Hi, we've got several car-styling studios asking for a robot that carves full-size foam models, so let's build them one: a six-axis arm that stands on the floor, with a carving spindle for 10 mm cutters at 12,000 rpm. It needs 1,925 mm of reach from its turning axis to the wrist centre. With the wrist 1.5 m out it has to work anywhere from 0.3 to 1.8 m above the floor. Rate it for 20 kg on the wrist, tool included, with the weight centred 100 mm in front of the flange, because some studios will swap the spindle for other heads. The flange is ISO 9409-1-50-4-M6.

They'll put a model on each side, so it has to turn a full circle, and swing half round in 2 s fully loaded. It should come back to the same point within 0.2 mm. If the control fails at full speed with the load stretched out, something mechanical has to stop the turn and the shoulder. The studios are full of foam dust and get hosed down, so the arm itself must be IP65 (the spindle needn't be). Keep everything from the floor up under 350 kg, spindle included, so that a small hall crane can place it. It runs from our existing 200 V three-phase cabinet, which has six servo amplifiers.

We expect 1,000 a year, and I want the factory cost under €16,000. We're a machine builder with our own machining and assembly. There's €200,000 for all the tooling, and two fitters build each arm, neither of them a gear specialist.

# The design

**What a car-sized form asks**

The worst static case is the arm stretched level. The 20 kg then hangs 1.97 m from the shoulder: 20 × 9.81 × 1.97 = 387 N m. Links, elbow drives and spindle, about 75 kg by estimate, add some 610 N m. The shoulder must hold about 1,000 N m and the elbow, by the same sum, 415. I count the spindle on top of the 20 kg here, for margin.

The fast half turn is the dynamic case. Stretched and loaded, the arm has about 200 kg m² about the turning axis. Reaching 190°/s in 0.7 s takes about 950 N m.

**Height from a tube, reach from two long links**

The shoulder lies 150 mm ahead of the turning axis, the lower arm is 770 mm long and the forearm 1,005: 1,925 in all. Equal links would move the 23 kg elbow 0.12 m further out and cost the shoulder another 27 N m, so the forearm takes the greater length.

Standing on the floor, the shoulder would be 465 mm up, and the wrist would get only 1.32 m out at a height of 1.8 m. I raise the arm by 560 mm. A taller base casting would do that too, but a sawn tube between two cut rings is cheaper and needs no pattern. The tube is 355.6 × 8 mm. Under a static moment of 1,140 N m it tilts by 0.00002 rad, or 0.04 mm at the wrist.

**Holding the arm out without a balancer**

A spring or gas balancer would relieve the shoulder, but adds mass, cost and a wearing part. A 3 kW servo on the shoulder axis, through a 131:1 two-stage cycloidal reducer, gives 9.55 × 131 × 0.85 = 1,060 N m continuously, so I leave the balancer out. The elbow has a 1.2 kW motor at 136:1 and holds 440 N m.

That margin of 6% depends on light links. Lower arm, elbow, forearm, fork and hand are cast aluminium; iron would weigh over 2.5 times as much for the same walls. The lower arm is an 11 mm hollow box. At its slimmest, 152 mm deep, the drive's peak of 3,000 N m gives about 20 MPa, so stiffness and casting set the wall, not strength. Base and turret carry little of their weight on the drives and are ductile iron, which is stiffer.

**A full turn, with the cables through the middle**

Cables outside the base would wind round it. I use a hollow 39:1 reducer with a tube up its centre, and set the motor 115 mm to the side. A 27:88 gear pair brings the ratio to 127:1, for 970 N m continuous and 2,840 peak. The same 3 kW motor serves here and at the shoulder, which helps the price.

Each harness gets slack at its joint. At the turning axis 1,080 mm lie free, so a half turn twists them 167° a metre, against the leads' 180. The elbow repeats the hollow layout. Above the base, only the leads of motors 1 and 2 and the spindle's cable run outside.

**Wrist motors ahead of the elbow**

Three motors behind the elbow would balance the forearm, but their nested shafts would fill its hollow and need more bevel gears. Instead, motor 4 sits in the elbow, and motors 5 and 6 lie in a box 290 and 190 mm behind the wrist centre. Short toothed belts drive strain-wave reducers of 80:1 and 50:1, the second through a mitre pair. The two motors cost the elbow about 22 N m. All three wrist motors are the same 400 W type.

The bend axis must hold 20 × 9.81 × 0.195 plus the hand's own weight, about 40 N m, against 45. Roll meets the same load with the wrist bent, and has 84. Twist has 29 N m, enough for 20 kg centred 148 mm off its axis.

**Stops that fold**

A fixed stop for the turn would lose about 20° to the widths of lug and pin. A Ø25 pin under the turret therefore pushes a loose dog along a slot, and the dog meets a buffer 1° past the half turn either way.

The buffers are mild steel cups that bear the drive's peak and fold in a crash. At 190°/s the loaded arm and the motor's rotor bring about 1,250 J. If a control fault leaves the power on, the motor pushes on at its peak and adds 20 kN × 45 mm = 900 J. A 1.8 mm wall would take only 1,600 J, so the cup has 2.5 mm and takes 55 kN × 45 mm = 2,480 J. It starts to fold at 61 kN. That bends the pin to about 600 MPa, which hardened steel bears, and presses on the dog with 260 MPa, where its steel yields at some 300.

At the shoulder a lug on the arm meets a shorter, wider cup. Arm, rotor and weight bring 1,300 J there. A cup 45 mm high could fold by 25 mm and take 1,680 J, too little with the motor pushing on. At 55 mm it takes 67 kN × 32 mm = 2,140 J, against 1,300 + 640 from the motor + 80 from the longer fall = 2,020. The longer fold costs 4° of swing at either end, which the working heights don't need.

Rubber for such energies would need far more room. Used cups are unscrewed and replaced.

**Keeping dust and water out**

Metal covers over the cables lie on 1.2 mm rubber, squeezed 17%. Plastic covers would bow over rubber, so they get 1.5 mm foam, with collars that set the gap. O-rings, lip seals and beads of liquid gasket close the gear rooms. Where the harness enters the swinging arm, a V-ring on a fixed sleeve presses on a stainless cover; it tolerates a sleeve that is off centre.

**Patterns, sheet and three moulds**

At 1,000 a year, dies for castings up to a metre long would consume the tooling money. Eight sand-casting patterns cost far less, and the price is more milling. Flat covers are laser-cut without tools. Only the deep covers are moulded, in three tools, because one side cover fits both sides of the wrist. The spindle holder is cast too, since it has to house spindle, cable and cooling air.

Reducers, motors, bearings, belts and the spindle are bought. Ready-built reducers suit fitters who don't set gears: pilots fix the centres of the spur gears, and shoulders place the mitre pair.

**Building and servicing**

Base and turret are joined round reducer 1 and its cables drawn in before the bottom cover goes on. That unit is bolted to the riser, then come motor 1, the shoulder, lower arm, elbow and forearm. The wrist is built on a bench and passed over its leads. Motors 1 and 3 come out with their pinions and motor 2 with its input gear, without opening a reducer. Grease ports are reached from outside.

**Check against the brief**

- Reach: met, 1,925 mm.
- Working height: met. The wrist gets 1.75 m out at 1.8 m up, and 1.77 m at 0.3 m.
- 20 kg at 100 mm: met by calculation. Shoulder 1,000 of 1,060 N m and elbow 415 of 440, both with the spindle on top of the 20 kg; bend 40 of 45. The links' weights are estimates, so the parts must be weighed, and the links lightened or motors enlarged if need be.
- Full circle: met by the axis and its inner cables, ±180°. The spindle's outside cable winds half round the base and needs about a metre of slack at the floor, which is to be tested.
- Half turn in 2 s: met by calculation, 180/190 + 0.7 = 1.65 s.
- Return within 0.2 mm: to be tested. Play in the first gear pair alone is worth 0.13 mm at full reach when the load reverses. The play of the reducers and the other axes adds to it; if the test passes 0.2, closer gears or reducers must be chosen.
- Stops: not met. With the motors pushing on at their peak, the turn's cup suffices by calculation. The shoulder's passes by only 6% on an estimated folding force, and must be lengthened if tests show less. The reducers don't suffice. The turn's cup starts at 61 kN × 0.141 m = 8.6 kN m, and some three quarters of that tilts reducer 2, which is rated for 3.43; before release, the arm's reducers must be shown to bear this jolt, or give way to stronger ones. Reducer 1 fails the shoulder's crash (see below). The folding forces are to be tested, and so is whether reducer 1, once strengthened, holds in a crash at the shoulder. Stronger reducers aren't in the drawing yet, nor are the wider base, turret and turn stop that go with them.
- IP65: to be tested.
- Mass: open. As drawn it is about 300 kg of 350 by estimate, which leaves 50 kg for stronger reducers and the wider castings round reducer 1. The M10 eyebolt carries only 230 kg; a larger one is needed.
- Flange: met, four M6 and a 6 mm pin hole on a 50 mm circle.
- Existing cabinet: six amplifiers for six 200 V servos, but their currents must be asked for: two need 17 A (50 peak), one 7 (21), three 2.8 (8.4). The spindle needs a 48 V driver added to it.
- Spindle: met, 12,000 rpm with a 10 mm cutter.
- Factory cost and tooling: not costed; quotations and the factory's own hours must settle both before release. Shared motors, no balancer, sand castings and cut covers serve them.
- Two fitters: they set no gears, but their hours an arm aren't worked out yet.

Weak spots, all still open:

- The controller shares one top speed between turn and shoulder. Both at full speed, with the arm stretched and loaded, would pass the tilt ratings of reducers 1 and 4, and only this setting prevents it. It must be locked, or both reducers strengthened.
- A crash into the shoulder's stop starts at 92 kN × 0.15 m = 13.8 kN m, far above reducer 1's 3.92. If its bearings break, the arm can come down, so before release it must become a unit whose main bearings hold that moment. Such a unit is wider, and the dog runs only 2 mm outside the present flange, so base, turret and turn stop must grow with it; what this adds in mass and cost has to be worked out. The jolt is also more than the elbow's drive can hold, so the forearm may fold on, and all the arm's reducers must be inspected afterwards.
- The elbow has no metal stop, only the controller's limits; one must be added unless a risk assessment clears them.
- The spindle's holder limits the bend to ±105° instead of ±145°; the studios must be asked whether that's enough.
- The spindle's outside cable can catch on a model, and needs a closer guide.

design.py (build123d, millimetres) builds the pieces and their assembly, and ends with product, the parts list, where each made piece names the folder of its shop programs. Its other words: bodies: what moves as one, the first standing still; joins: how the copies of a body hold; joints: a tree, each at 0 in the pose drawn; stops: copies that meet at the end of a range; couples: gears, screws, belts and cables; followers: pushed along until they touch; cables: drawn only; order: each copy with the way it comes from, and how far; show: about six seconds of the product at work; stands: false if it is held, hung or bolted down; mounted: what a wall, door or bench holds; pushed: stays until it is moved on; yearly: how many are made in a year; spec: the ratings, loads, sizes and flows of such a product; turn: leaves its place by turning; drives: what moves each axis; tools: tool points with their payload; tolerances: datums, sizes and fits that matter, by piece. Part 1 of 5:

FILE: design.py
"""Six-axis floor-mounted arm with the long forearm, on a round riser, with a carving spindle.

Each link is drawn in its own frame: origin on its joint, x forward, y to the robot's left, z up.
"""

import math
from bisect import bisect
from functools import cache
from itertools import accumulate
from typing import NamedTuple

from build123d import *


class Seat(NamedTuple):
    """Round machined steps (diameter, depth[, lead-in]) under a face, whose z points out of the metal; all that stands up to `above` over it goes too."""
    face: Plane
    steps: tuple
    above: float = 6


class Holes(NamedTuple):
    """A pattern of holes under a face. kind: through, blind, reamed or tapped, the last two blind or through (a jig reams to the point); sink: a counterbore's diameter and depth; fine: the pitch, if it isn't the coarse one."""
    face: Plane
    at: list
    d: float
    depth: float
    kind: str = "through"
    sink: tuple = ()
    fine: float = 0

    @property
    def pitch(self):
        return self.fine or PITCH[self.d]


class Mark(NamedTuple):
    """A V notch along the x of a face. Each joint has one on either side, and they line up at its zero."""
    face: Plane
    length: float


def polar(r, angle):
    return r * math.cos(math.radians(angle)), r * math.sin(math.radians(angle))


def circle_of(count, pcd, first=0):
    return [polar(pcd / 2, first + k * 360 / count) for k in range(count)]


def corners(dx, dy):
    return [(i * dx / 2, j * dy / 2) for i, j in ((1, 1), (-1, 1), (-1, -1), (1, -1))]


def from_behind(points):
    """A pattern as the face that meets it has it."""
    return [(x, -y) for x, y in points]


def facing(way, x=0, y=0, z=0, spin=0):
    """A face at (x, y, z) that looks along an axis. Its own x is the link's x, or y on faces that look along x."""
    normal = [float(way[0] + "1") * (way[1] == axis) for axis in "XYZ"]
    return Plane(Plane((x, y, z), (0, 1, 0) if way[1] == "X" else (1, 0, 0), normal).location * Rot(0, 0, spin))


def dowel_holes(face, points, d, pressed=True):
    """Each takes half of a dowel that is two diameters long. It is pressed into one piece, and slides into the other."""
    return Holes(face, points, d - PRESS * pressed, d + 0.5, "reamed")


def zero_mark(face, r, angle, length):
    return Mark(Plane(face.location * Rot(0, 0, angle) * Pos(r, 0, 0)), length)


# ---------------------------------------------------------------- axes and pose
RISER_H = 560
SHOULDER_X, SHOULDER_Z = 150, 465
ARM = 770
FOREARM = 1005
FLANGE_X = 95
BASE_HEADING = 210
POSE = {"turn": -30, "shoulder": -11, "elbow": 109, "roll": 0, "bend": 43, "twist": 0}
TRAVEL = {"turn": (-180, 180), "shoulder": (-101, 151), "elbow": (-163, 150), "roll": (-270, 270), "bend": (-145, 145), "twist": (-360, 360)}
OVERRUN = 1  # the hard stops stand so many degrees past the range

PITCH = {3: 0.5, 4: 0.7, 5: 0.8, 6: 1, 8: 1.25, 10: 1.5, 12: 1.75, 16: 2}
CLEAR = {3: 3.4, 4: 4.5, 5: 5.5, 6: 6.6, 8: 9, 10: 11, 12: 13.5, 16: 18}
HEAD = {3: 5.5, 4: 7, 5: 8.5, 6: 10, 8: 13, 10: 16, 12: 18, 16: 24}
DRILL_POINT = 140
STOCK = 3
SLIP = 0.03  # a pilot is this much under its seat
WIDE_SLIP = 0.12  # the same for large pilots in milled seats
PRESS = 0.02  # a shaft is this much over a bearing's inner ring, whose outer ring slides in an H7 seat; a pressed pin is as much over its hole
GASKET, RUBBER_T, FOAM_T = 1, 1.2, 1.5  # the gap under a cover; rubber is squeezed 17% in it, foam 33%
O_RING, FINE_RING = 2, 1.5  # cords; each is squeezed 20% in a room that it fills to three quarters
GREASE_PITCH, GREASE_PLUG_L = 1, 8  # DIN 906 plugs M8x1 and M10x1, which seal on their taper thread; each gear room has an inlet and an outlet
MARK_DEPTH = 2
HARNESS_D, WRIST_HARNESS_D, CLAMP_FLOOR, CLAMP_W, CLAMP_EAR = 24, 15, 5, 12, 6


def ring_recess(pilot, cord=O_RING):
    """The step at a seat's mouth in which a flange squeezes an O-ring."""
    return pilot + 2.6 * cord, 0.8 * cord


def clamp_screws(harness, angle=0):
    return circle_of(2, harness + 20, angle)


def clamp_height(harness):
    return harness / 2 + CLAMP_FLOOR


def ring_gland(tube_d, under=0):
    """The step at a bore's mouth in which an O-ring is squeezed onto a tube."""
    return tube_d + 1.6 * O_RING, under + 1.3 * O_RING, 0.5


def grease_inlet(seat, spot, outside, under, way_d, thread=14):
    """From a hub's outside to a spot on its reducer's seat: the plug's port, a way that runs inward under the seat, and the hole that meets it there."""
    port = Plane(seat.location * Rot(0, 0, math.degrees(math.atan2(spot[1], spot[0]))) * Pos(outside, 0, -under) * Rot(0, 90, 0))
    return Holes(port, [(0, 0)], 8, thread, "tapped", fine=GREASE_PITCH), Holes(port, [(0, 0)], way_d, round(outside - math.hypot(*spot)), "blind"), Holes(seat, [spot], 5, under, "blind")


class Buffer(NamedTuple):
    """A mild steel cup. It bears its drive's peak without yielding; in a crash its wall folds at an even force, over some two thirds of its length, and it is then renewed."""
    d: float
    wall: float
    floor: float
    height: float
    collar: float


# ---------------------------------------------------------------- bought drives
# Motors and reducers have the flanges, ratios and ratings of catalogue units of their class, not one maker's drawing, and the motors' shafts are ordered short
class Motor(NamedTuple):
    side: float
    across: float  # over the cut corners
    flange: float
    stator: float  # where stator, brake and encoder end behind the face
    brake: float
    length: float
    pilot: float
    pilot_h: float
    pcd: float
    screw: int
    shaft: float
    shoulder: float
    reach: float
    key: float
    end_screw: int
    plugs: tuple  # diameters of the power and the encoder plug, and how far they stand out


BIG_MOTOR = Motor(130, 165, 12, 118, 162, 200, 110, 6, 145, 8, 22, 14, 44, 6, 8, (28, 20, 26))
MID_MOTOR = Motor(80, 104, 8, 98, 136, 165, 70, 3, 90, 6, 14, 10, 32, 5, 5, (18, 11, 9))
SMALL_MOTOR = Motor(60, 78, 6, 62, 88, 108, 50, 3, 70, 4, 14, 5, 20, 5, 5, (13, 11, 9))


class Reducer(NamedTuple):
    """From the output face at z = 0 toward the input at +z."""
    out: float  # the output's pilot
    bore: float
    body: float  # the case's pilots, in front of its flange and behind it
    back: float
    flange: float
    z: tuple  # case's front, flange's front and back, case's back
    case_ring: list
    case_screw: int
    out_ring: list
    out_screw: int
    out_depth: float
    ratio: float
    pin: int  # one dowel clocks the case, and one the output
    case_pin: tuple
    out_pin: tuple
    grease: tuple = ()  # where grease enters a cycloidal unit's output face; it leaves through the case's back


TURN_UNIT = Reducer(186, 64, 212, 199, 250, (8, 50, 75, 90), circle_of(10, 233, 135 + 18), 10, circle_of(9, 142), 12, 24, 39, 8, polar(233 / 2, 315), polar(142 / 2, 20), polar(54, 140))
SHOULDER_UNIT = Reducer(160, 34, 186, 186, 221, (8, 36, 58, 72), circle_of(12, 204, 15), 10, circle_of(12, 132), 10, 23, 131, 8, polar(204 / 2, 0), polar(132 / 2, 15), polar(48, 135))
ELBOW_UNIT = Reducer(120, 42, 146, 146, 185, (8, 38, 56, 68), circle_of(12, 166, 15), 8, circle_of(8, 98, 22.5), 8, 19, 59, 6, polar(166 / 2, 180), polar(98 / 2, 0), polar(34, 45))
ROLL_UNIT = Reducer(112, 28, 132, 100, 156, (10, 40, 56, 60), circle_of(12, 144, 15), 5, circle_of(12, 86), 6, 16, 49, 5, polar(144 / 2, 150), polar(86 / 2, 15), polar(28, 105))
BEND_UNIT = Reducer(50, 0, 72, 60, 93, (4, 21, 28, 30), circle_of(8, 82), 5, circle_of(8, 32, 22.5), 6, 10, 80, 4, polar(82 / 2, 157.5), polar(21, 180))
TWIST_UNIT = Reducer(44, 0, 62, 62, 79, (3, 11, 19, 36), circle_of(6, 71, 30), 4, circle_of(6, 22), 5, 10, 50, 3, polar(71 / 2, 180), polar(18.5, 90))
MAIN_UNITS = TURN_UNIT, SHOULDER_UNIT, ELBOW_UNIT


class Mesh(NamedTuple):
    module: float
    pinion: int
    gear: int

    @property
    def apart(self):
        return self.module * (self.pinion + self.gear) / 2


TURN_MESH, ELBOW_MESH, ROLL_MESH = Mesh(2, 27, 88), Mesh(1.5, 26, 60), Mesh(1, 32, 54)
BACKLASH = 0.06  # of the module, off each wheel


class Wheel(NamedTuple):
    """A centre gear, from the face that sits on its reducer's input sleeve."""
    mesh: Mesh
    width: float
    bore: float
    pilot: float
    bearing: tuple  # bore, outside and width of the bearing on its hub
    sleeve: float
    ring: list
    screw: int


TURN_WHEEL = Wheel(TURN_MESH, 18, 64, 72, (80, 100, 10), 130, circle_of(6, 112), 6)
ELBOW_WHEEL = Wheel(ELBOW_MESH, 12, 42, 48, (50, 65, 7), 84, circle_of(6, 70), 4)
ROLL_WHEEL = Wheel(ROLL_MESH, 10, 28, 32, (), 48, circle_of(6, 40), 3)
WHEEL_PILOT_H, HUB_SHOULDER = 3, 2
TRUNNION_BEARING, CROSS_BEARING = (65, 80, 7), (15, 28, 7)
TRUNNION_SEAL, CROSS_SEAL = (60, 72, 5), (CROSS_BEARING[0], 24, 5)

# ---------------------------------------------------------------- riser
RISER_D, RISER_WALL = 355.6, 8
RISER_TOP_D, RISER_TOP_BORE, RISER_TOP_T, RISER_TOP_PLATE = 440, 270, 24.5, 25  # ground flat after welding
RISER_FOOT_BORE, RISER_FOOT_T = 170, 20  # ring under the tube, flush outside, for six M20 anchors
RISER_TUBE_L = RISER_H - RISER_TOP_T - RISER_FOOT_T
ANCHORS = circle_of(6, 230)


# ---------------------------------------------------------------- base
class Shell(NamedTuple):
    """A MIL-C-5015 box receptacle. The three are of different sizes, so that no plug goes on another's socket."""
    size: int
    pins: int
    thread: float
    flange: float
    screws: float
    rear: float
    at: tuple
    cable: float


FOOT = corners(276, 276)
FOOT_DOWELS = [(0, 188), (0, -188)]  # a round pin, and a diamond pin that takes up the error in their pitch
LUG_R, LUG_H = 25, 28
DRUM_R, DRUM_TOP_R, DRUM_H, BASE_WALL = 174, 168, 177, 11
DECK_UNDER, DECK_Z = 85, 105
BOX_X, BOX_W, BOX_H = -276, 204, 150
WINDOW_W, WINDOW_H, WINDOW_Z = 160, 104, 74
TURN_TUBE_D, TURN_TUBE_BORE, TURN_TUBE_FLANGE = 60, 50, 92
TURN_TUBE_RING = circle_of(4, 78, 45)
PANEL = facing("-X", BOX_X, 0, WINDOW_Z)
PANEL_W, PANEL_H, PANEL_T = 196, 138, 4
PANEL_SCREWS = [*corners(178, 120), (0, 60), (0, -60)]
SOCKETS = {"Power": Shell(32, 54, 50.8, 57.2, 44.5, 47.6, (-54, -24), 20), "Signal": Shell(20, 17, 31.75, 38.1, 29.4, 28.6, (6, -24), 12), "Brake": Shell(24, 24, 38.1, 44.5, 34.9, 34.9, (60, -24), 14)}
SOCKET_SCREWS = [(shell.at[0] + x, shell.at[1] + y) for shell in SOCKETS.values() for x, y in corners(shell.screws, shell.screws)]
SOCKET_PITCH, SOCKET_REAR = 1.411, 18  # 18 threads an inch
SOCKET_GASKET, SOCKET_GAP = 1, 0.8  # under each flange, free and squeezed
AIR_INLET, GREASE_INLET = (66, 12), (66, 38)  # a hose leads from the grease inlet to the bottom of reducer 1
BOARD_AT, BOARD_W, BOARD_H, BOARD_T, BOARD_SCREWS, STANDOFF_H = (-40, 28), 70, 40, 1.6, corners(62, 32), 10
BOARD_PLUGS, EARTH_AT = (-24, 24), (44, 10)  # the board's two plugs along its middle, and the earth screw
BATTERY_AT, BATTERY_D, BATTERY_L, BATTERY_SCREW = (25, 38), 17, 50, (25, 20)
# Stop of axis 1: a hardened pin under the turret takes a dog along an arc slot until it meets one of two buffers, so that the range is a full turn.
# Stretched, loaded and at top speed, arm and rotor bring 1250 J, and a drive that pushes on with 20 kN adds 900. A buffer folds at 55 kN (61 at first) and takes 2480 J in its 45 mm; the pin sees 600 MPa
DOG_R, DOG_W, DOG_T, DOG_Z, DOG_HALF, DOG_SPLAY = 141, 28, 58, 120, 14, 5
DOG_REACH = 18  # degrees from the dog's middle to the pin that pushes it
DOG_PLAY = OVERRUN + DOG_REACH
SHELF_R, SHELF_Z, SHELF_HALF, ABUTMENT_Z, DOG_SLOT_HALF, DOG_SLOT_W = 117, 140, 82, 160, 53, DOG_W + 1
STOP_PIN_D, STOP_PIN_L, STOP_PIN_SUNK = 25, 60, 43
DOG_HOLLOWS = [Seat(Plane(Rot(0, 0, way * DOG_REACH) * Pos(DOG_R, way * 0.5, DOG_T)), ((STOP_PIN_D + 1, STOP_PIN_L - STOP_PIN_SUNK),), 1) for way in (1, -1)]
# Each buffer lies in a gap in the drum with its foot against an abutment, and comes out sideways on the gap's cover
TURN_BUFFER = Buffer(24, 2.5, 12, 80, 34)
TURN_BUFFER_Z, STOP_GAP_ANGLE, STOP_GAP_W, STOP_GAP_Z = 144, 48, 90, 126
STOP_COVER_R, STOP_COVER_W, STOP_COVER_H, STOP_COVER_SCREWS = 157, 122, DRUM_H - STOP_GAP_Z - 2, circle_of(2, 106)
STOP_COVER_SEATS = [Plane(Rot(0, 0, way * STOP_GAP_ANGLE) * facing("+X", STOP_COVER_R, 0, TURN_BUFFER_Z).location) for way in (1, -1)]
ABUTMENTS = [Plane(seat.location * Pos(way * STOP_GAP_W / 2, 0, -TURN_BUFFER.collar / 2) * Rot(0, 0, 90 - 90 * way) * Rot(0, -90, 0)) for seat, way in zip(STOP_COVER_SEATS, (1, -1))]
TURN_BUFFER_HOLE = Holes(facing("+X", TURN_BUFFER.collar / 2, 0, TURN_BUFFER.floor / 2), [(0, 0)], 5, 8, "tapped")
TURN_BUFFER_SCREW = (STOP_GAP_W - TURN_BUFFER.floor) / 2, 0

BASE_DECK_SEAT = Seat(facing("+Z", z=DECK_Z + 6), ((TURN_UNIT.body + 4, 0), (TURN_UNIT.out, 6, 0.5), (TURN_TUBE_D, 30, 0.5)))
BASE_COVER_D, BASE_COVER_Z, BASE_LAND_D, BASE_LAND_TOP = 334, 10, 298, 26  # the cover's gasket lies on a ring that runs all round, across the box's mouth too
BASE_COVER_SEAT = Seat(facing("-Z"), ((BASE_COVER_D + 1, BASE_COVER_Z),), 0)
BASE_COVER_HOLES = Holes(facing("-Z", z=BASE_COVER_Z), circle_of(12, 316, 15), 5, 9, "tapped")
BASE_CLAMP_HOLES = Holes(facing("+Z", z=DECK_Z - 1), [polar(135, a) for a in (95, 140, 220, 265)], 8, 12, "tapped through")  # plugged after milling
BASE_DRAIN = Holes(facing("-Y", 0, -DRUM_TOP_R - 3, DECK_Z + 3), [(0, 0)], 6, 20)  # lets water out of the trough round reducer 1
DOG_DRAIN = Holes(facing("+X", DRUM_TOP_R + 2, 0, DOG_Z + 3.5), [(0, 0)], 6, 16)
BASE_STOP_HOLES = [Holes(seat, STOP_COVER_SCREWS, 5, 9, "tapped") for seat in STOP_COVER_SEATS]
BASE_GREASE = Holes(facing("-Z", z=DECK_UNDER), from_behind([TURN_UNIT.grease]), 8, DECK_Z - DECK_UNDER + STOCK + 1, "tapped through", fine=GREASE_PITCH)
BASE_EARTH = Holes(facing("-Z", -62, 0, DECK_UNDER, 180), [(0, 0)], 4, 8, "tapped")
BASE_UNDER_SEAT = Seat(facing("-Z", z=DECK_UNDER), ((186, 0), ring_gland(TURN_TUBE_D)))
BASE_FOOT_HOLES = Holes(facing("+Z", z=LUG_H + STOCK), FOOT, CLEAR[16], LUG_H + STOCK, sink=(34, STOCK))
BASE_DOWEL_HOLES = Holes(facing("-Z"), FOOT_DOWELS, 12, 20, "reamed through")
BASE_DECK_HOLES = Holes(facing("+Z", z=DECK_Z), TURN_UNIT.out_ring, CLEAR[12], DECK_Z - DECK_UNDER)
BASE_DECK_PIN = dowel_holes(BASE_DECK_HOLES.face, [TURN_UNIT.out_pin], TURN_UNIT.pin)
BASE_MARK = zero_mark(facing("+Z", z=DRUM_H), DRUM_TOP_R - BASE_WALL / 2, 0, BASE_WALL + 4)
BASE_TUBE_HOLES = Holes(facing("-Z", z=DECK_UNDER), TURN_TUBE_RING, 5, 10, "tapped")
BASE_PANEL_HOLES = Holes(PANEL, PANEL_SCREWS, 5, 10, "tapped")

# ---------------------------------------------------------------- turret
DISC_R, DISC_Z, DISC_TOP = 172, 180, 266
TURN_MOTOR_ANGLE, TURN_MOTOR_Z = 135, 258
TURN_MOTOR = facing("+Z", *polar(TURN_MESH.apart, TURN_MOTOR_ANGLE), TURN_MOTOR_Z, TURN_MOTOR_ANGLE)
TURN_GEAR_Z, TURN_BEARING_Z, TURN_SEAL_Z = 216, 236, 248
EAR_SEAT_Y, EAR_MOTOR_Y, EAR_Y, EAR_WALL = -12, 32, 66, 25
SHOULDER_MOTOR = facing("+Y", SHOULDER_X, EAR_MOTOR_Y, SHOULDER_Z)
DUCT_Y, DUCT_X, DUCT_Z = -184, 52, 280
DUCT_FACE = facing("-Y", DUCT_X, DUCT_Y, DUCT_Z)
DUCT_WINDOW, DUCT_W, DUCT_H = (4, -11), 40, 40
DUCT_SCREWS = [(x, y) for y in (-30, -3) for x in (-26, 33)]
ENTRY = facing("+Y", 82, 108, 300)
ENTRY_D = 40
ENTRY_LEADS = [(-7.5, -6, 11), (7.5, -6, 11), (-7, 9, 6), (7, 9, 6)]  # x, y, diameter
GUIDE_ENDS = (0, -10), 52, (SHOULDER_X - DUCT_X, SHOULDER_Z - DUCT_Z), 58
GUIDE_T, GUIDE_H = 4, 41
# The harness enters the arm through a sleeve on the guide plate. A V-ring on the sleeve presses its lip on the shoulder cover, and needs no centring
SLEEVE_D, SLEEVE_BORE, SLEEVE_FLANGE, SLEEVE_T, SLEEVE_L, SLEEVE_PLAY = 70, 64, 96, 3, 20, 2
SLEEVE_SCREWS = circle_of(4, 84, 18)
GUIDE_SCREWS = [(-17, 60), (66, 18), (28, 154), (114, 111)]
# Under the guide's cover the base's harness plugs into the arm's. The socket goes through the plate's window and the plug through the sleeve
GUIDE_RUN, GUIDE_LANE_H = Vector(GUIDE_ENDS[2]) - Vector(DUCT_WINDOW), 23
GUIDE_LANE = Plane((*DUCT_WINDOW, GUIDE_T), GUIDE_RUN, (0, 0, 1))  # on the plate, x from the window to axis 2
COUPLING_X, COUPLING_W, COUPLING_FOOT, SADDLE_X = (38, 66, 94), 38, 4.5, 108  # x: the socket's back and mouth, and the plug's back
COUPLING_SCREWS = [(COUPLING_X[0] - 5, y) for y in (-15, 15)]
LATCH_X, LATCH_W, LATCH_T, LATCH_BARB = 59, 10, 1.6, 0.8  # an arm on each side of the plug hooks behind a barb on the socket
# Stops of axis 2: a lug cast on the arm meets one of two buffers on a lug cast on the turret.
# Stretched, loaded and at top speed, arm, rotor and weight bring 1300 J; a drive that pushes on with 20 kN and the longer fall add 720. A buffer folds at 67 kN (92 at first) and takes 2140 J in its 32 mm, or 12 degrees; the lug sees 130 MPa
STOP_R, STOP_LUG_W, STOP_LUG_Y, STOP_RING = 150, 60, -15, (124, 174)
BUFFER, BUFFER_RIM, BUFFER_Y = Buffer(35, 2.5, 5, 55, 46), 4, -38
STOP_STROKE, STOP_CLEAR = 12, 5  # with a buffer crushed by so many degrees, the arm is still so far from the turret
BUFFER_HOLE = Holes(facing("-Z"), [(0, 0)], CLEAR[8], BUFFER.floor)
STOP_ANGLES = TRAVEL["shoulder"][0] - OVERRUN, TRAVEL["shoulder"][1] + OVERRUN
STOP_FACES = [Plane(facing("-Y", SHOULDER_X, BUFFER_Y, SHOULDER_Z, 90 - angle).location * Pos(STOP_R, way * (STOP_LUG_W / 2 + BUFFER.height), 0) * Rot(90 * way, 0, 0)) for angle, way in zip(STOP_ANGLES, (1, -1))]
STOP_PAD_L = 90
STOP_PADS = [Plane(face.location * Pos(STOP_RING[1] + 2 - STOP_PAD_L / 2 - STOP_R, 0, 0)) for face in STOP_FACES]
# rows: height, back, front, right, left, fullness, parting
PILLAR = [(236, 6, 160, -10, 112, 2.5, 0), (266, 10, 168, -10, 106, 2.6, 0), (310, 20, 198, -9, 86, 3, 0), (370, 27, 243, -8, 66, 4, 0), (420, 26, 268, -8, 61, 5, 0), (455, 26, 274, -8, 60, 5, 0), (589, 26, 274, -8, 60, 5, 0)]
# rows: distance to the right, back, front, bottom, top, fullness
DUCT = [(-52, -38, 100, 232, 312, 3), (0, -47, 106, 224, 317, 3.2), (60, -42, 103, 226, 315, 3.4), (130, -8, 100, 229, 312, 3.8), (187, 7, 97, 232, 309, 4)]

TURRET_TURN_SEAT = Seat(facing("-Z", z=DISC_Z), ((TURN_UNIT.back, 17, 0.5),))
TURRET_BEARING_SEAT = Seat(facing("-Z", z=TURN_BEARING_Z), ((124, 0), (100, 10, 0.5), (94, 11.5), (80, 20, 0.5), (66, 28)))
TURRET_CASE_HOLES = Holes(facing("-Z", z=DISC_Z), from_behind(TURN_UNIT.case_ring), 10, 17, "tapped")
TURRET_CASE_PIN = dowel_holes(TURRET_CASE_HOLES.face, from_behind([TURN_UNIT.case_pin]), TURN_UNIT.pin)
TURRET_STOP_HOLE = Holes(TURRET_CASE_HOLES.face, [(-DOG_R, 0)], STOP_PIN_D - 2 * PRESS, STOP_PIN_SUNK, "reamed")
TURRET_MOTOR_PAD = (BIG_MOTOR.side + 4, 20)  # side, corner radius
TURRET_PINION_SEAT = Seat(TURN_MOTOR, (ring_recess(BIG_MOTOR.pilot), (BIG_MOTOR.pilot, 7, 0.5), (62, 57)), 1)
TURRET_MOTOR_HOLES = Holes(TURN_MOTOR, circle_of(4, BIG_MOTOR.pcd, 45), 8, 21, "tapped")
TURRET_LIFTING = Holes(facing("+Z", z=DISC_TOP), [polar(147, a) for a in (60, 198, 252)], 8, 19, "tapped through")
EAR_CASE_SEAT = Seat(facing("-Y", SHOULDER_X, EAR_SEAT_Y, SHOULDER_Z), ((236, 0), (SHOULDER_UNIT.back, 16, 0.5)))
EAR_CASE_HOLES = Holes(EAR_CASE_SEAT.face, SHOULDER_UNIT.case_ring, 10, 20, "tapped")
EAR_CASE_PIN = dowel_holes(EAR_CASE_SEAT.face, from_behind([SHOULDER_UNIT.case_pin]), SHOULDER_UNIT.pin)
EAR_MOTOR_SEAT = Seat(SHOULDER_MOTOR, ((172, 0), ring_recess(BIG_MOTOR.pilot), (BIG_MOTOR.pilot, EAR_WALL + 2, 0.5)))
EAR_MOTOR_HOLES = Holes(SHOULDER_MOTOR, circle_of(4, BIG_MOTOR.pcd, 45), 8, 15, "tapped")
TURRET_ENTRY_SEAT = Seat(ENTRY, ((60, 0), (ENTRY_D, 16, 0.5)))
TURRET_DUCT_HOLES = Holes(DUCT_FACE, DUCT_SCREWS, 5, 10, "tapped")
TURRET_GREASE = Holes(facing("+Z", z=TURN_MOTOR_Z + 12), [(-62, -58)], 10, 30, "tapped through", (16, 10), GREASE_PITCH)  # outlet
EAR_STOP_HOLES = [Holes(face, [(0, 0)], 8, 14, "tapped") for face in STOP_FACES]
EAR_EYE = Holes(facing("+Z", SHOULDER_X, 16, PILLAR[-1][0]), [(0, 0)], 10, 23, "tapped", (26, 4))
EAR_GREASE = Holes(SHOULDER_MOTOR, [(0, -75)], 10, EAR_WALL, "tapped through", fine=GREASE_PITCH)  # outlet
TURRET_MARK, EAR_MARK = zero_mark(TURRET_CASE_HOLES.face, DISC_R - 4, 0, 12), zero_mark(EAR_CASE_SEAT.face, 116, 90, 4)

# ---------------------------------------------------------------- lower arm: x along the link, z to the rear
ARM_SHOULDER_Y = EAR_SEAT_Y - SHOULDER_UNIT.z[2]
ARM_ELBOW_Y, ARM_HUB_Y = -110, -88
ARM_WALL = 11
ARM_PLATE, ARM_TOP_PLATE = 16, 14
COVER_Y, CAP_Y = -172, -195
COVER_D, CAP_D, COVER_T = 184, 144, 3
# rows: length, right, left, front, rear, fullness, parting
LOWER_ARM = [(-121, -167, -56, -121, 121, 4), (12, -167, -56, -120, 120, 4), (70, -168, -58, -114, 116, 3.8, 0), (150, -169, -69, -100, 107, 3.5, 0), (260, -172, -83, -87, 96, 3.4, 0), (420, -179, -89, -80, 84, 3.4, 0),
             (580, -186, -91, -76, 76, 3.4), (690, -190, -93, -84, 84, 3.7), (760, -190, -94, -90, 90, 4), (860, -190, -94, -90, 90, 4)]

ARM_EYES = (320, -173), (620, -186)
ARM_SHOULDER_SEAT = Seat(facing("+Y", y=ARM_SHOULDER_Y + 22), ((230, 0), (192, 16), (SHOULDER_UNIT.out, 22, 0.5)))
ARM_SHOULDER_INSIDE = Seat(facing("-Y", y=COVER_Y), ((196, 0), (156, 18), (154, -COVER_Y + ARM_SHOULDER_Y - ARM_PLATE)))
ARM_SHOULDER_HOLES = Holes(facing("+Y", y=ARM_SHOULDER_Y), SHOULDER_UNIT.out_ring, CLEAR[10], ARM_PLATE)
ARM_SHOULDER_PIN = dowel_holes(ARM_SHOULDER_HOLES.face, [SHOULDER_UNIT.out_pin], SHOULDER_UNIT.pin)
ARM_EARTH = Holes(facing("-Y", 20, ARM_SHOULDER_Y - ARM_PLATE, -20, -45), [(0, 0)], 4, 8, "tapped")
ARM_COVER_HOLES = Holes(ARM_SHOULDER_INSIDE.face, circle_of(6, 170), 4, 8, "tapped")
ELBOW_TUBE_D, ELBOW_TUBE_BORE, ELBOW_TUBE_FLANGE = 40, 34, 68
ARM_ELBOW_SEAT = Seat(facing("+Y", ARM, ARM_HUB_Y), ((176, 0), (152, 16), (ELBOW_UNIT.out, ARM_HUB_Y - ARM_ELBOW_Y, 0.5), (ELBOW_TUBE_D, 40, 0.5)))
ARM_ELBOW_INSIDE = Seat(facing("-Y", ARM, CAP_Y), ((156, 0), (118, 18), (116, -CAP_Y + ARM_ELBOW_Y - ARM_TOP_PLATE), ring_gland(ELBOW_TUBE_D, -CAP_Y + ARM_ELBOW_Y - ARM_TOP_PLATE)))
ARM_ELBOW_HOLES = Holes(facing("+Y", ARM, ARM_ELBOW_Y), ELBOW_UNIT.out_ring, CLEAR[8], ARM_TOP_PLATE)
ARM_ELBOW_PIN = dowel_holes(ARM_ELBOW_HOLES.face, [ELBOW_UNIT.out_pin], ELBOW_UNIT.pin)
ARM_TUBE_HOLES = Holes(facing("-Y", ARM, ARM_ELBOW_Y - ARM_TOP_PLATE), circle_of(3, 56), 4, 8, "tapped")
ARM_CAP_HOLES = Holes(ARM_ELBOW_INSIDE.face, circle_of(6, 131), 4, 8, "tapped")
# tapped holes for attachments, in line through both walls
ARM_SERVICE = [Holes(facing(side, x, y), [(0, -26), (0, 26)], 6, 16, "tapped through") for side, x, y in (("-Y", 240, -171), ("-Y", 660, -189), ("+Y", 240, -81), ("+Y", 660, -93))]
ARM_HOLDERS = [Holes(facing("-Y", x, y - STOCK), [(0, 0)], 5, 17, "tapped through", (14, STOCK)) for x, y in ARM_EYES]
# one clamp holds the harness on a pad inside the right wall, a finger's length from the shoulder's opening; it is screwed from outside
ARM_CLAMP, ARM_CLAMP_WALL = facing("-Y", 122, -167, -26, 108), 12
ARM_CLAMP_HOLES = Holes(ARM_CLAMP.offset(STOCK), clamp_screws(HARNESS_D), CLEAR[4], ARM_CLAMP_WALL + STOCK, sink=(10, STOCK + 2))
# grease goes in through the arm's two hubs, crosses each reducer and leaves on the motor's side
ARM_GREASE = grease_inlet(ARM_SHOULDER_HOLES.face, SHOULDER_UNIT.grease, 120, ARM_PLATE / 2, 7), grease_inlet(ARM_ELBOW_HOLES.face, ELBOW_UNIT.grease, 90, ARM_TOP_PLATE / 2, 5)
ARM_MARKS = zero_mark(facing("+Y", y=STOP_LUG_Y), STOP_RING[0] + 4, 0, 12), zero_mark(ARM_ELBOW_SEAT.face, 81, 90, 12)

# ---------------------------------------------------------------- elbow
ELBOW_SEAT_Y = ARM_ELBOW_Y + ELBOW_UNIT.z[2]
BARREL_R, BARREL_DROP, RIM_Y, RIM_R, ELBOW_WALL = 121, 22, 90, 118, 7
NOSE_R, NOSE_X, NOSE_SPIGOT = 86, 150, 166
ELBOW_GEAR_Y, ELBOW_BEARING_Y, ELBOW_SEAL_Y, ELBOW_MOTOR_Y = -30, -16, -7.5, 2
ELBOW_MOTOR = facing("+Y", 0, ELBOW_MOTOR_Y, -ELBOW_MESH.apart)
RIM = facing("+Y", 0, RIM_Y, -BARREL_DROP)
CUP_H, CUP_EDGE, CUP_WALL = 92, 30, 3
CUP_SCREWS = circle_of(4, 2 * RIM_R - 16, 45)
ROLL_SCREWS = circle_of(6, 126)[1:]

ELBOW_CASE_SEAT = Seat(facing("-Y", y=ELBOW_SEAT_Y), ((188, 0), (ELBOW_UNIT.back, 14, 0.5)), 40)
ELBOW_BEARING_SEAT = Seat(facing("-Y", y=ELBOW_BEARING_Y), ((84, 0), (65, 7, 0.5), (61, 8), (52, 14.5, 0.5), (44, 22)))
ELBOW_CASE_HOLES = Holes(ELBOW_CASE_SEAT.face, ELBOW_UNIT.case_ring, 8, 15, "tapped")
ELBOW_CASE_PIN = dowel_holes(ELBOW_CASE_SEAT.face, from_behind([ELBOW_UNIT.case_pin]), ELBOW_UNIT.pin)
ELBOW_RIM_SEAT = Seat(RIM, ((2 * RIM_R + 10, 0),))
ELBOW_MOTOR_SEAT = Seat(ELBOW_MOTOR, (ring_recess(MID_MOTOR.pilot, FINE_RING), (MID_MOTOR.pilot, 4, 0.5), (46, 34), (26, 43)), 1)
ELBOW_MOTOR_PAD = (MID_MOTOR.side + 4, 14)
ELBOW_MOTOR_HOLES = Holes(ELBOW_MOTOR, circle_of(4, MID_MOTOR.pcd, 45), 6, 16.5, "tapped")
ELBOW_CUP_HOLES = Holes(RIM, CUP_SCREWS, 4, 9, "tapped")
ELBOW_NOSE_HOLES = Holes(facing("+X", NOSE_X), ROLL_SCREWS, 8, 18, "tapped through")
ELBOW_NOSE_PIN = dowel_holes(ELBOW_NOSE_HOLES.face, [polar(63, 210)], 6)
ELBOW_FLOOR_HOLES = Holes(facing("+Y", y=ELBOW_MOTOR_Y + STOCK), [(-56, 0), (54, 22)], 8, 17, "tapped through")  # plugged for good after milling
# a bracket holds the harness on axis 3, out past the rim, where a driver reaches its clamp's screws from above
BRACKET_W, BRACKET_FOOT, BRACKET_H, BRACKET_T, BRACKET_CLAMP_Z, BRACKET_SCREWS = 56, 40, 104, 3, 96, [(-16, 28), (16, 28)]
BRACKET_FACE = facing("+Y", 0, ELBOW_MOTOR_Y + STOCK, clamp_height(HARNESS_D), 180)
ELBOW_BRACKET_HOLES = Holes(BRACKET_FACE, BRACKET_SCREWS, 4, 8, "tapped")
ELBOW_TOP = BARREL_R - BARREL_DROP - 2
ELBOW_HOLDER = Holes(facing("+Z", 0, 20, ELBOW_TOP + STOCK), [(0, 0)], 5, 12, "tapped through", (14, STOCK))
ELBOW_GREASE = Holes(facing("+Z", 0, -24, ELBOW_TOP + STOCK), [(0, 0)], 8, 31, "tapped through", (14, STOCK + 1), GREASE_PITCH)  # outlet
ELBOW_SERVICE = Holes(facing("+Z", 0, 52, ELBOW_TOP - 2), corners(56, 36), 5, 15, "tapped through", (11, STOCK))  # for attachments, shut by screws
PORT_X = 3 - BARREL_R
ELBOW_PORTS = [Holes(facing("-X", PORT_X - STOCK, y, -BARREL_DROP), [(0, 0)], d, 12, "tapped through", (d + 6, STOCK), fine) for y, d, fine in ((26, 12, 1), (62, 16, 1.5))]  # air, user wiring
ELBOW_MARK = zero_mark(ELBOW_CASE_SEAT.face.offset(STOCK - 1), 97, 270, 8)

# ---------------------------------------------------------------- roll housing and forearm: turned about x
ROLL_SEAT_X, ROLL_END_X, ROLL_END_R = 190, 235, 83
ROLL_OUT_X = ROLL_SEAT_X + ROLL_UNIT.z[2]
ROLL_MOTOR = facing("-X", NOSE_X, ROLL_MESH.apart)
ROLL_PLATE, ROLL_GEAR_X = 8, 160
ROLL_TUBE_D, ROLL_TUBE_BORE = 26, 22
FORK_X, FORK_PILOT, FORK_FLANGE_D, FORK_NECK_D, FORK_PCD = 520, 104, 148, 124, 136
FORK_SCREWS = [polar(FORK_PCD / 2, side + way * 15) for side in range(0, 360, 90) for way in (-1, 1)]  # in pairs over the fork's flat sides, along which the driver comes
FORK_PIN = [polar(FORK_PCD / 2, 45)]
FOREARM_PLATE = 12
ALONG = facing("+X")
ROLL_HOUSING = [(ROLL_TUBE_D / 2, NOSE_X), (NOSE_SPIGOT / 2, NOSE_X), (NOSE_SPIGOT / 2, NOSE_X - 2.5), (NOSE_R, NOSE_X - 2.5), (NOSE_R, NOSE_X + 8), (ROLL_END_R, ROLL_END_X, -1), (ROLL_UNIT.flange / 2 + 1, ROLL_END_X, -0.5), (ROLL_UNIT.flange / 2 + 1, ROLL_SEAT_X),
                (ROLL_UNIT.back / 2, ROLL_SEAT_X, -0.5), (ROLL_UNIT.back / 2, ROLL_SEAT_X - 5), (38, ROLL_SEAT_X - 5), (38, NOSE_X + ROLL_PLATE), (ROLL_TUBE_D / 2, NOSE_X + ROLL_PLATE, -0.5)]
ROLL_PINION_SEAT = Seat(ROLL_MOTOR, (ring_recess(SMALL_MOTOR.pilot, FINE_RING), (SMALL_MOTOR.pilot, 4, 0.5), (38, 31)), 1)
ROLL_MOTOR_HOLES = Holes(ROLL_MOTOR, circle_of(4, SMALL_MOTOR.pcd, 45), 4, 10, "tapped")
ROLL_CASE_HOLES = Holes(facing("+X", ROLL_SEAT_X), ROLL_UNIT.case_ring, 5, 11, "tapped")
ROLL_CASE_PIN = dowel_holes(ROLL_CASE_HOLES.face, from_behind([ROLL_UNIT.case_pin]), ROLL_UNIT.pin)
ROLL_NOSE_PIN = dowel_holes(facing("-X", NOSE_X), from_behind(ELBOW_NOSE_PIN.at), round(ELBOW_NOSE_PIN.d), pressed=False)
ROLL_GREASE = Holes(facing("+Z", 170, 0, NOSE_R), [(0, 0)], 8, 12, "tapped", fine=GREASE_PITCH)  # outlet
ROLL_GREASE_WAY = Holes(ROLL_GREASE.face, ROLL_GREASE.at, 5, 49)
ROLL_HOUSING_HOLES = Holes(ROLL_CASE_HOLES.face, ROLL_SCREWS, CLEAR[8], ROLL_SEAT_X - NOSE_X, sink=(14, 11))
FOREARM_ROOT_R, FOREARM_X = 79, ROLL_END_X + 2
ROLL_SEAL = (ROLL_TUBE_D, 37, 7)
FOREARM_ROOT_SEAT = Seat(facing("-X", FOREARM_X), ((2 * FOREARM_ROOT_R + 8, 0), (ROLL_UNIT.out, ROLL_OUT_X - FOREARM_X, 0.5), (ROLL_SEAL[1], ROLL_OUT_X - FOREARM_X + ROLL_SEAL[2], 0.5), (30, 24)))
FOREARM_END_SEAT = Seat(facing("+X", FORK_X), ((FORK_FLANGE_D + 8, 0), ring_recess(FORK_PILOT, FINE_RING), (FORK_PILOT, 6, 0.5), (FORK_PILOT - 2, 24)))
FOREARM_LAND = 71, 100  # the ring inside the root that is turned for the washers
FOREARM_ROOT_HOLES = Holes(facing("-X", ROLL_OUT_X), ROLL_UNIT.out_ring, CLEAR[6], FOREARM_PLATE)
FOREARM_GREASE = grease_inlet(FOREARM_ROOT_HOLES.face, ROLL_UNIT.grease, FOREARM_ROOT_R, 5.5, 5, 11)
FOREARM_END_HOLES = Holes(FOREARM_END_SEAT.face, FORK_SCREWS, 5, FOREARM_PLATE + STOCK + 0.5, "tapped through")
FOREARM_ROOT_PIN, FOREARM_END_PIN = dowel_holes(FOREARM_ROOT_HOLES.face, [ROLL_UNIT.out_pin], ROLL_UNIT.pin), dowel_holes(FOREARM_END_SEAT.face, FORK_PIN, 5)
ROLL_MARK, FOREARM_MARK = zero_mark(facing("+X", ROLL_END_X), ROLL_END_R - 2, 90, 8), zero_mark(FOREARM_ROOT_SEAT.face, FOREARM_ROOT_R - 2, 270, 6)

# ---------------------------------------------------------------- wrist fork: origin at the wrist centre
FORK_HALF, FORK_GAP, FORK_R, FORK_CROWN = 58, 42, 52, 4
FORK_LENGTH, FORK_NOSE, THROAT = 405, 10, 100
BELT_PITCH, PULLEY_TEETH, PULLEY_W, PULLEY_Y, BELT_W = 5, 24, 14, 63, 9
BEND_BELT, TWIST_BELT = 700, 500  # HTD 5M pitch lengths
BEND_MOTOR_X = -(BEND_BELT - BELT_PITCH * PULLEY_TEETH) / 2
TWIST_MOTOR_X = -(TWIST_BELT - BELT_PITCH * PULLEY_TEETH) / 2
MOTOR_PLATE_T, MOTOR_PLATE_SCREWS, MOTOR_SLIDE = 4, corners(108, 50), 3
SIDE_H, SIDE_WALL = 24, 2.5
SIDE_SCREWS = [*((x, z) for x in (-70, -240, -410) for z in (-45, 45)), (FORK_NOSE + 45, 0)]
BEND_OUT_Y = -30
FORK_BACK = FORK_X - FOREARM
FORK_LEFT, FORK_RIGHT = facing("+Y", y=FORK_HALF), facing("-Y", y=-FORK_HALF)
FORK_MOTORS = facing("-Y", BEND_MOTOR_X, -FORK_HALF), facing("+Y", TWIST_MOTOR_X, FORK_HALF)
FORK_WINDOW, FORK_WINDOW_W, FORK_WINDOW_H = facing("+Y", -385, FORK_HALF), 70, 60  # under the left cover, to reach the harness's clamp and the plugs of motor 5
FORK_WALL = 6
FORK_UNIT_SEAT = Seat(FORK_RIGHT, ((BEND_UNIT.flange + 1, BEND_UNIT.z[2] - BEND_UNIT.z[1]), (BEND_UNIT.body, 19, 0.5)), 1)
TRUNNION_BEARING_Y = FORK_HALF - TRUNNION_BEARING[2]
TRUNNION_SEAL_Y = TRUNNION_BEARING_Y - 1  # its back; its open side faces the hand and stops on a shoulder in the cheek
FORK_BEARING_SEAT = Seat(FORK_LEFT, ((*TRUNNION_BEARING[1:], 0.5), (TRUNNION_SEAL[1], FORK_HALF - TRUNNION_SEAL_Y + TRUNNION_SEAL[2], 0.5)), 1)
FORK_UNIT_HOLES = Holes(facing("-Y", y=BEND_OUT_Y - BEND_UNIT.z[1]), BEND_UNIT.case_ring, 5, 9, "tapped through")
FORK_UNIT_PIN = dowel_holes(FORK_UNIT_HOLES.face, [BEND_UNIT.case_pin], BEND_UNIT.pin)
FORK_CLAMP_HOLES = Holes(facing("-Y", -395, -FORK_HALF), clamp_screws(WRIST_HARNESS_D, 90), CLEAR[4], FORK_WALL)
FORK_RETAINER_HOLES = Holes(FORK_LEFT, [polar(44.5, a) for a in (130, 230)], 4, 8, "tapped")  # two washers keep the bearing in
FORK_PLATE_HOLES = [Holes(face, MOTOR_PLATE_SCREWS, 4, 6, "tapped through") for face in FORK_MOTORS]
FORK_COVER_HOLES = [Holes(face, SIDE_SCREWS, 4, 9, "tapped") for face in (FORK_RIGHT, FORK_LEFT)]
FORK_FLANGE_HOLES = Holes(facing("-X", FORK_BACK), FORK_SCREWS, CLEAR[5], FOREARM_PLATE)
FORK_FLANGE_PIN = dowel_holes(FORK_FLANGE_HOLES.face, from_behind(FORK_PIN), round(FOREARM_END_PIN.d), pressed=False)
FORK_MARK = zero_mark(facing("+Z", z=FORK_R + 1.5), FORK_GAP + 3, 90, 8)
FORK_HOLDERS = Holes(facing("+Z", z=FORK_R + FORK_CROWN - 1 + STOCK), [(-400, 0), (-150, 0)], 5, 10, "tapped through", (14, STOCK))

# ---------------------------------------------------------------- hand and tool flange
HAND_R, HAND_HALF, HAND_NOSE_R = 44, 40, 39.5
TWIST_OUT_X = 81
TWIST_SEAT_X = TWIST_OUT_X - TWIST_UNIT.z[2]
MITRE_MODULE, MITRE_TEETH, MITRE_BACK, MITRE_BORE = 1.5, 20, 28, 10
TRUNNION_PILOT, TRUNNION_COLLAR, TRUNNION_END = 44, 69, FORK_HALF + 2
TRUNNION_SCREWS = circle_of(6, 52, 30)
TOOL_RING, TOOL_PIN = circle_of(4, 50, 45), [(0, 25)]  # ISO 9409-1-50-4-M6
TOOL_RIM, TOOL_RECESS = 63, 31.5
HAND_FLOOR = 7
HAND_RIGHT_SEAT = Seat(facing("-Y", y=-HAND_HALF), ((100, 0), (BEND_UNIT.body + 2, HAND_HALF + BEND_OUT_Y - 3), (BEND_UNIT.out, HAND_HALF + BEND_OUT_Y, 0.5)))
HAND_LEFT_SEAT = Seat(facing("+Y", y=HAND_HALF), ((100, 0), (TRUNNION_PILOT, HAND_HALF - BEND_OUT_Y - HAND_FLOOR, 0.5)))
HAND_NOSE_SEAT = Seat(facing("+X", TWIST_SEAT_X), ((90, 0), (TWIST_UNIT.back, 18, 0.5), (36, 52)))
HAND_BEND_HOLES = Holes(facing("-Y", y=BEND_OUT_Y), BEND_UNIT.out_ring, CLEAR[BEND_UNIT.out_screw], HAND_FLOOR)
HAND_TRUNNION_HOLES = Holes(HAND_LEFT_SEAT.face, TRUNNION_SCREWS, 4, 11, "tapped")
HAND_TWIST_HOLES = Holes(HAND_NOSE_SEAT.face, TWIST_UNIT.case_ring, 4, 10, "tapped")
HAND_BEND_PIN, HAND_TWIST_PIN = dowel_holes(HAND_BEND_HOLES.face, [BEND_UNIT.out_pin], BEND_UNIT.pin), dowel_holes(HAND_NOSE_SEAT.face, from_behind([TWIST_UNIT.case_pin]), TWIST_UNIT.pin)
HAND_GREASE = [Holes(facing(side, z=way * (HAND_R + 1)), [(0, 0)], 8, HAND_R + 2 - TRUNNION_PILOT / 2, "tapped through", fine=GREASE_PITCH) for side, way in (("+Z", 1), ("-Z", -1))]
HAND_MARKS = zero_mark(HAND_LEFT_SEAT.face, HAND_R - 2, 270, 6), zero_mark(HAND_NOSE_SEAT.face, HAND_NOSE_R - 1, 0, 4)
CROSS_Y = 32, PULLEY_Y - 1 - CROSS_BEARING[2]  # the cross shaft's two bearings
CROSS_SEAL_Y = CROSS_Y[0] + CROSS_BEARING[2] + 1 + CROSS_SEAL[2]  # the seal between them keeps the mitre gears' grease off the belt
CROSS_SEAT, CROSS_JOURNAL = CROSS_BEARING[1] / 2, (CROSS_BEARING[0] + PRESS / 2) / 2
# The trunnion enters its seal from the back, by a 14 degree cone. The bearing's seat is larger than the lip's land, and ends in a collar.
TRUNNION_LAND, TRUNNION_JOURNAL = TRUNNION_SEAL[0] / 2, (TRUNNION_BEARING[0] + PRESS) / 2
TRUNNION = [(CROSS_SEAT, CROSS_Y[0], -0.5), ((TRUNNION_PILOT - SLIP) / 2, CROSS_Y[0], -0.5), ((TRUNNION_PILOT - SLIP) / 2, HAND_HALF), (TRUNNION_LAND - 1, HAND_HALF), (TRUNNION_LAND, HAND_HALF + 4), (TRUNNION_LAND, TRUNNION_BEARING_Y),
            (TRUNNION_JOURNAL, TRUNNION_BEARING_Y, -0.5), (TRUNNION_JOURNAL, FORK_HALF), (TRUNNION_COLLAR / 2, FORK_HALF), (TRUNNION_COLLAR / 2, TRUNNION_END, -0.5), (19, TRUNNION_END),
            (19, PULLEY_Y - 1, -0.5), (CROSS_SEAT, PULLEY_Y - 1, -0.5), (CROSS_SEAT, CROSS_Y[1]), (11, CROSS_Y[1]), (11, CROSS_SEAL_Y), (CROSS_SEAL[1] / 2, CROSS_SEAL_Y),
            (CROSS_SEAL[1] / 2, CROSS_Y[0] + CROSS_BEARING[2], -0.5), (CROSS_SEAT, CROSS_Y[0] + CROSS_BEARING[2])]
TRUNNION_HOLES = Holes(facing("+Z", z=TRUNNION_END), TRUNNION_SCREWS, CLEAR[4], TRUNNION_END - HAND_HALF)
CROSS_SHAFT = [(0, 13), ((MITRE_BORE - 0.02) / 2, 13, -0.5), ((MITRE_BORE - 0.02) / 2, MITRE_BACK), (9, MITRE_BACK), (9, CROSS_Y[0]), (CROSS_JOURNAL, CROSS_Y[0]), (CROSS_JOURNAL, PULLEY_Y - 1.5),
               ((SMALL_MOTOR.shaft - 0.02) / 2, PULLEY_Y - 1), ((SMALL_MOTOR.shaft - 0.02) / 2, PULLEY_Y + 15, -0.5), (0, PULLEY_Y + 15)]
MITRE_KEY, MITRE_KEY_L, MITRE_KEY_Z = 3, 10, 21.5
MITRE_SCREW_Z = 24
TOOL_FLANGE = [(0, TWIST_OUT_X), (TWIST_UNIT.out / 2, TWIST_OUT_X), (TWIST_UNIT.out / 2, TWIST_OUT_X - 2, -0.3), ((TOOL_RIM - SLIP) / 2, TWIST_OUT_X - 2, -0.5), ((TOOL_RIM - SLIP) / 2, FLANGE_X, -0.5),
               (TOOL_RECESS / 2, FLANGE_X, -0.5), (TOOL_RECESS / 2, FLANGE_X - 10), (0, FLANGE_X - 10)]
FLANGE_FACE = facing("+Z", z=FLANGE_X)
FLANGE_HOLES = [Holes(FLANGE_FACE.offset(-10), TWIST_UNIT.out_ring, CLEAR[TWIST_UNIT.out_screw], FLANGE_X - 10 - TWIST_OUT_X), Holes(FLANGE_FACE, TOOL_RING, 6, 9, "tapped"), Holes(FLANGE_FACE, TOOL_PIN, 6, 8, "reamed")]

FLANGE_PIN = dowel_holes(facing("-Z", z=TWIST_OUT_X), [TWIST_UNIT.out_pin], TWIST_UNIT.pin)
FLANGE_MARK = zero_mark(facing("-Z", z=TWIST_OUT_X - 2), TOOL_RIM / 2 - 1, 0, 4)

# ---------------------------------------------------------------- spindle and holder: x along the spindle from the holder's nose
TOOL_PLATE_T, TOOL_PLATE_SCREWS, TOOL_PLATE_PINS = 12, corners(52, 112), circle_of(2, 116, 90)
SPINDLE_AT, SPINDLE_TILT = (375, 0, -80), 25
SPINDLE_D, SPINDLE_L, SPINDLE_FLANGE, SPINDLE_SCREWS = 40, 150, 58, circle_of(4, 50, 45)
CUTTER_D, CUTTER_TIP = 10, 180
PLUG_H, PLUG_L, CHUCK_SCREW_Z = 14, 34, 50
# A fan on the spindle's tail draws air through the holder's vents and blows it along eight ducts in the spindle's jacket: 1.5 l/s take its 70 W of loss at 40 K
SPINDLE_DUCTS, SPINDLE_DUCT_D, FAN_Z = circle_of(8, 32.5, 22.5), 5, (-140, -120)
DRESS_D, HOLDER_EYE = 9, 16  # the spindle's cable, and how far its eyes stand off the arm
TOOL_PLATE_W, TOOL_PLATE_H = 76, 136
HOLDER_PLACE = Pos(SPINDLE_AT) * Rot(0, SPINDLE_TILT, 0) * Rot(90, 0, 0)
HOLDER_FOOT = Plane(HOLDER_PLACE.inverse() * facing("-X", FLANGE_X + TOOL_PLATE_T).location)
HOLDER_NOSE_SEAT = Seat(facing("+X"), ((70, 0), (SPINDLE_D, 24, 0.5)))
HOLDER_NOSE_HOLES = Holes(HOLDER_NOSE_SEAT.face, SPINDLE_SCREWS, 4, 10, "tapped")
HOLDER_FOOT_HOLES = Holes(HOLDER_FOOT, TOOL_PLATE_SCREWS, 6, 14, "tapped through")
HOLDER_FOOT_PINS = dowel_holes(HOLDER_FOOT, TOOL_PLATE_PINS, 5, pressed=False)
HOLDER_CABLE_HOLE = Holes(facing("+Y", -275, 40 + STOCK), [(0, 0)], 16, 13, "tapped through", (24, STOCK), 1.5)
HOLDER_VENTS = Holes(facing("+Y", -200, 40), [(x, y) for x in (-24, -8, 8, 24) for y in (-8, 8)], 8, 8)
TOOL_PLATE_HOLES = [Holes(facing("+Z", z=TOOL_PLATE_T), TOOL_RING, CLEAR[6], TOOL_PLATE_T, sink=(11, 6.5)), Holes(facing("+Z", z=TOOL_PLATE_T), TOOL_PLATE_SCREWS, CLEAR[6], TOOL_PLATE_T),
                    Holes(facing("+Z", z=TOOL_PLATE_T), TOOL_PIN, 6 - PRESS, TOOL_PLATE_T, "reamed through"), dowel_holes(facing("+Z", z=TOOL_PLATE_T), TOOL_PLATE_PINS, HOLDER_FOOT_PINS.d)]
HOLDER_PIN_POSITION = 0.02  # both of the holder's dowels are round, so their holes are reamed to a close position
# rows: length, under, over, left, right, fullness
HOLDER = [(-335, -176, 42, -45, 45, 5), (-220, -168, 40, -44, 44, 5), (-150, -134, 38, -42, 42, 4.5), (-70, -84, 35, -38, 38, 3.6), (3, -30, 30, -30, 30, 2.2)]
# a bead runs round the holder's web beside its foot, and from there a rib runs along each side of the spindle
HOLDER_RIB_H, HOLDER_RIB_W, HOLDER_RIB_DRAFT, HOLDER_RIB_ENDS, HOLDER_BEAD_L = 3, 18, 5, [(-240, -12), (-60, -12)], 200


# ---------------------------------------------------------------- lofts
def section(x, y0, y1, z0, z1, n, mid, slope, side):
    """The outline across X at x: y0 to y1 wide at height mid, z0 to z1 high. n: 2 an ellipse, 3 full, 6 nearly square; (above, below) if they differ. Both halves lean in from mid by slope, the draft."""
    y, half, edges = (y0 + y1) / 2, (y1 - y0) / 2, []
    for high, power in zip((z1 - mid, z0 - mid), n if isinstance(n, tuple) else (n, n)):
        if abs(high) < 1e-6:
            edges.append(Edge.make_line((x, y1, mid), (x, y0, mid)))
            continue
        lean = min(slope * abs(high), 0.6 * half)
        turns = [k * math.pi / 400 for k in range(401)]
        rise = [abs(math.sin(t)) ** (2 / power) if 0 < k < 400 else 0 for k, t in enumerate(turns)]
        fine = [Vector(x, y + (half - lean * r) * math.copysign(abs(math.cos(t)) ** (2 / power), math.cos(t)), mid + high * r) for t, r in zip(turns, rise)]
        run = [0, *accumulate((b - a).length for a, b in zip(fine, fine[1:]))]
        spots = [(bisect(run, s := run[-1] * k / 12) - 1, s) for k in range(1, 12)]
        points = [fine[0], *(fine[i] + (fine[i + 1] - fine[i]) * ((s - run[i]) / (run[i + 1] - run[i])) for i, s in spots), fine[-1]]
        ways = [Vector(0, -lean, way * high).normalized() * (run[-1] / 12) for way in (1, -1)]
        edges.append(Edge.make_spline(points, ways, parameters=list(range(13)), scale=False))
    return Wire([edges[side < 0], Edge.make_line((x, y0, mid), (x, y1, mid))] if side else edges)


def rounded(s, depth, how):
    """Rows that close the end s over depth: a "dome", a barrel about "y" or "z" (which narrows at its tip, for draft), or "flat" with an edge of that radius."""
    x, y0, y1, z0, z1, n, mid = s
    y, out = (y0 + y1) / 2, []
    for f in (0.12, 0.2, 0.3, 0.4, 0.5, 0.6, 0.7, 0.8, 0.87, 0.93, 0.97, 0.99, 1):
        fy, fz = {"dome": (f, f), "y": (1, f), "z": (f, 1 - (1 - f) ** 4 * 1.3), "flat": (1, 1)}[how]
        edge = abs(depth) * (1 - f) * (how == "flat")
        out.append((x + depth * (1 - math.sqrt(1 - f * f)), y + (y0 - y) * fy + edge, y + (y1 - y) * fy - edge, mid + (z0 - mid) * fz + edge, mid + (z1 - mid) * fz - edge, n, mid))
    return out


def even(rows):
    """Rows at even steps, on curves that pass through the given ones and never overshoot them: a loft through uneven sections bulges."""
    flat = [(*r[:5], *(r[5] if isinstance(r[5], tuple) else (r[5], r[5])), r[6]) for r in rows]
    steps = [math.hypot(b[0] - a[0], max(abs(v - u) for u, v in zip(a[1:5], b[1:5]))) for a, b in zip(flat, flat[1:])]
    rates = [[(v - u) / h for u, v in zip(a, b)] for a, b, h in zip(flat, flat[1:], steps)]
    slopes = [rates[0], *([2 * p * q / (p + q) if p * q > 0 else 0 for p, q in zip(a, b)] for a, b in zip(rates, rates[1:])), rates[-1]]
    out, count = [], min(max(round(sum(steps) / 15), 20), 40)
    for i in range(count):
        s, k = i * sum(steps) / (count - 1), 0
        while k < len(steps) - 1 and s > steps[k]:
            s, k = s - steps[k], k + 1
        t, h = s / steps[k], steps[k]
        r = [(1 + 2 * t) * (1 - t) ** 2 * a + t * (1 - t) ** 2 * h * p + t * t * (3 - 2 * t) * b + t * t * (t - 1) * h * q for a, b, p, q in zip(flat[k], flat[k + 1], slopes[k], slopes[k + 1])]
        out.append((*r[:5], (r[5], r[6]), r[7]))
    return out


def laid(rows, wall, start, end, past):
    rows = [(*r[:5], r[5] if len(r) > 5 else 2.5, r[6] if len(r) > 6 else (r[3] + r[4]) / 2) for r in rows]
    if wall:
        slope = lambda k, i: (rows[min(k + 1, len(rows) - 1)][i] - rows[max(k - 1, 0)][i]) / (rows[min(k + 1, len(rows) - 1)][0] - rows[max(k - 1, 0)][0])
        rows = [(r[0], *(r[i] + wall * math.hypot(1, slope(k, i)) * (1 if i % 2 else -1) for i in range(1, 5)), *r[5:]) for k, r in enumerate(rows)]
    for way, how in ((1, start), (-1, end)):
        first, rest = (rows[0], rows[1:]) if way > 0 else (rows[-1], rows[-2::-1])
        first = (first[0] + way * (wall if how else -past * bool(wall)), *first[1:])
        rows = ((rounded(first, way * max(how[0] - wall, 1), how[1]) if how else [first]) + rest)[::way]
    return even(rows)
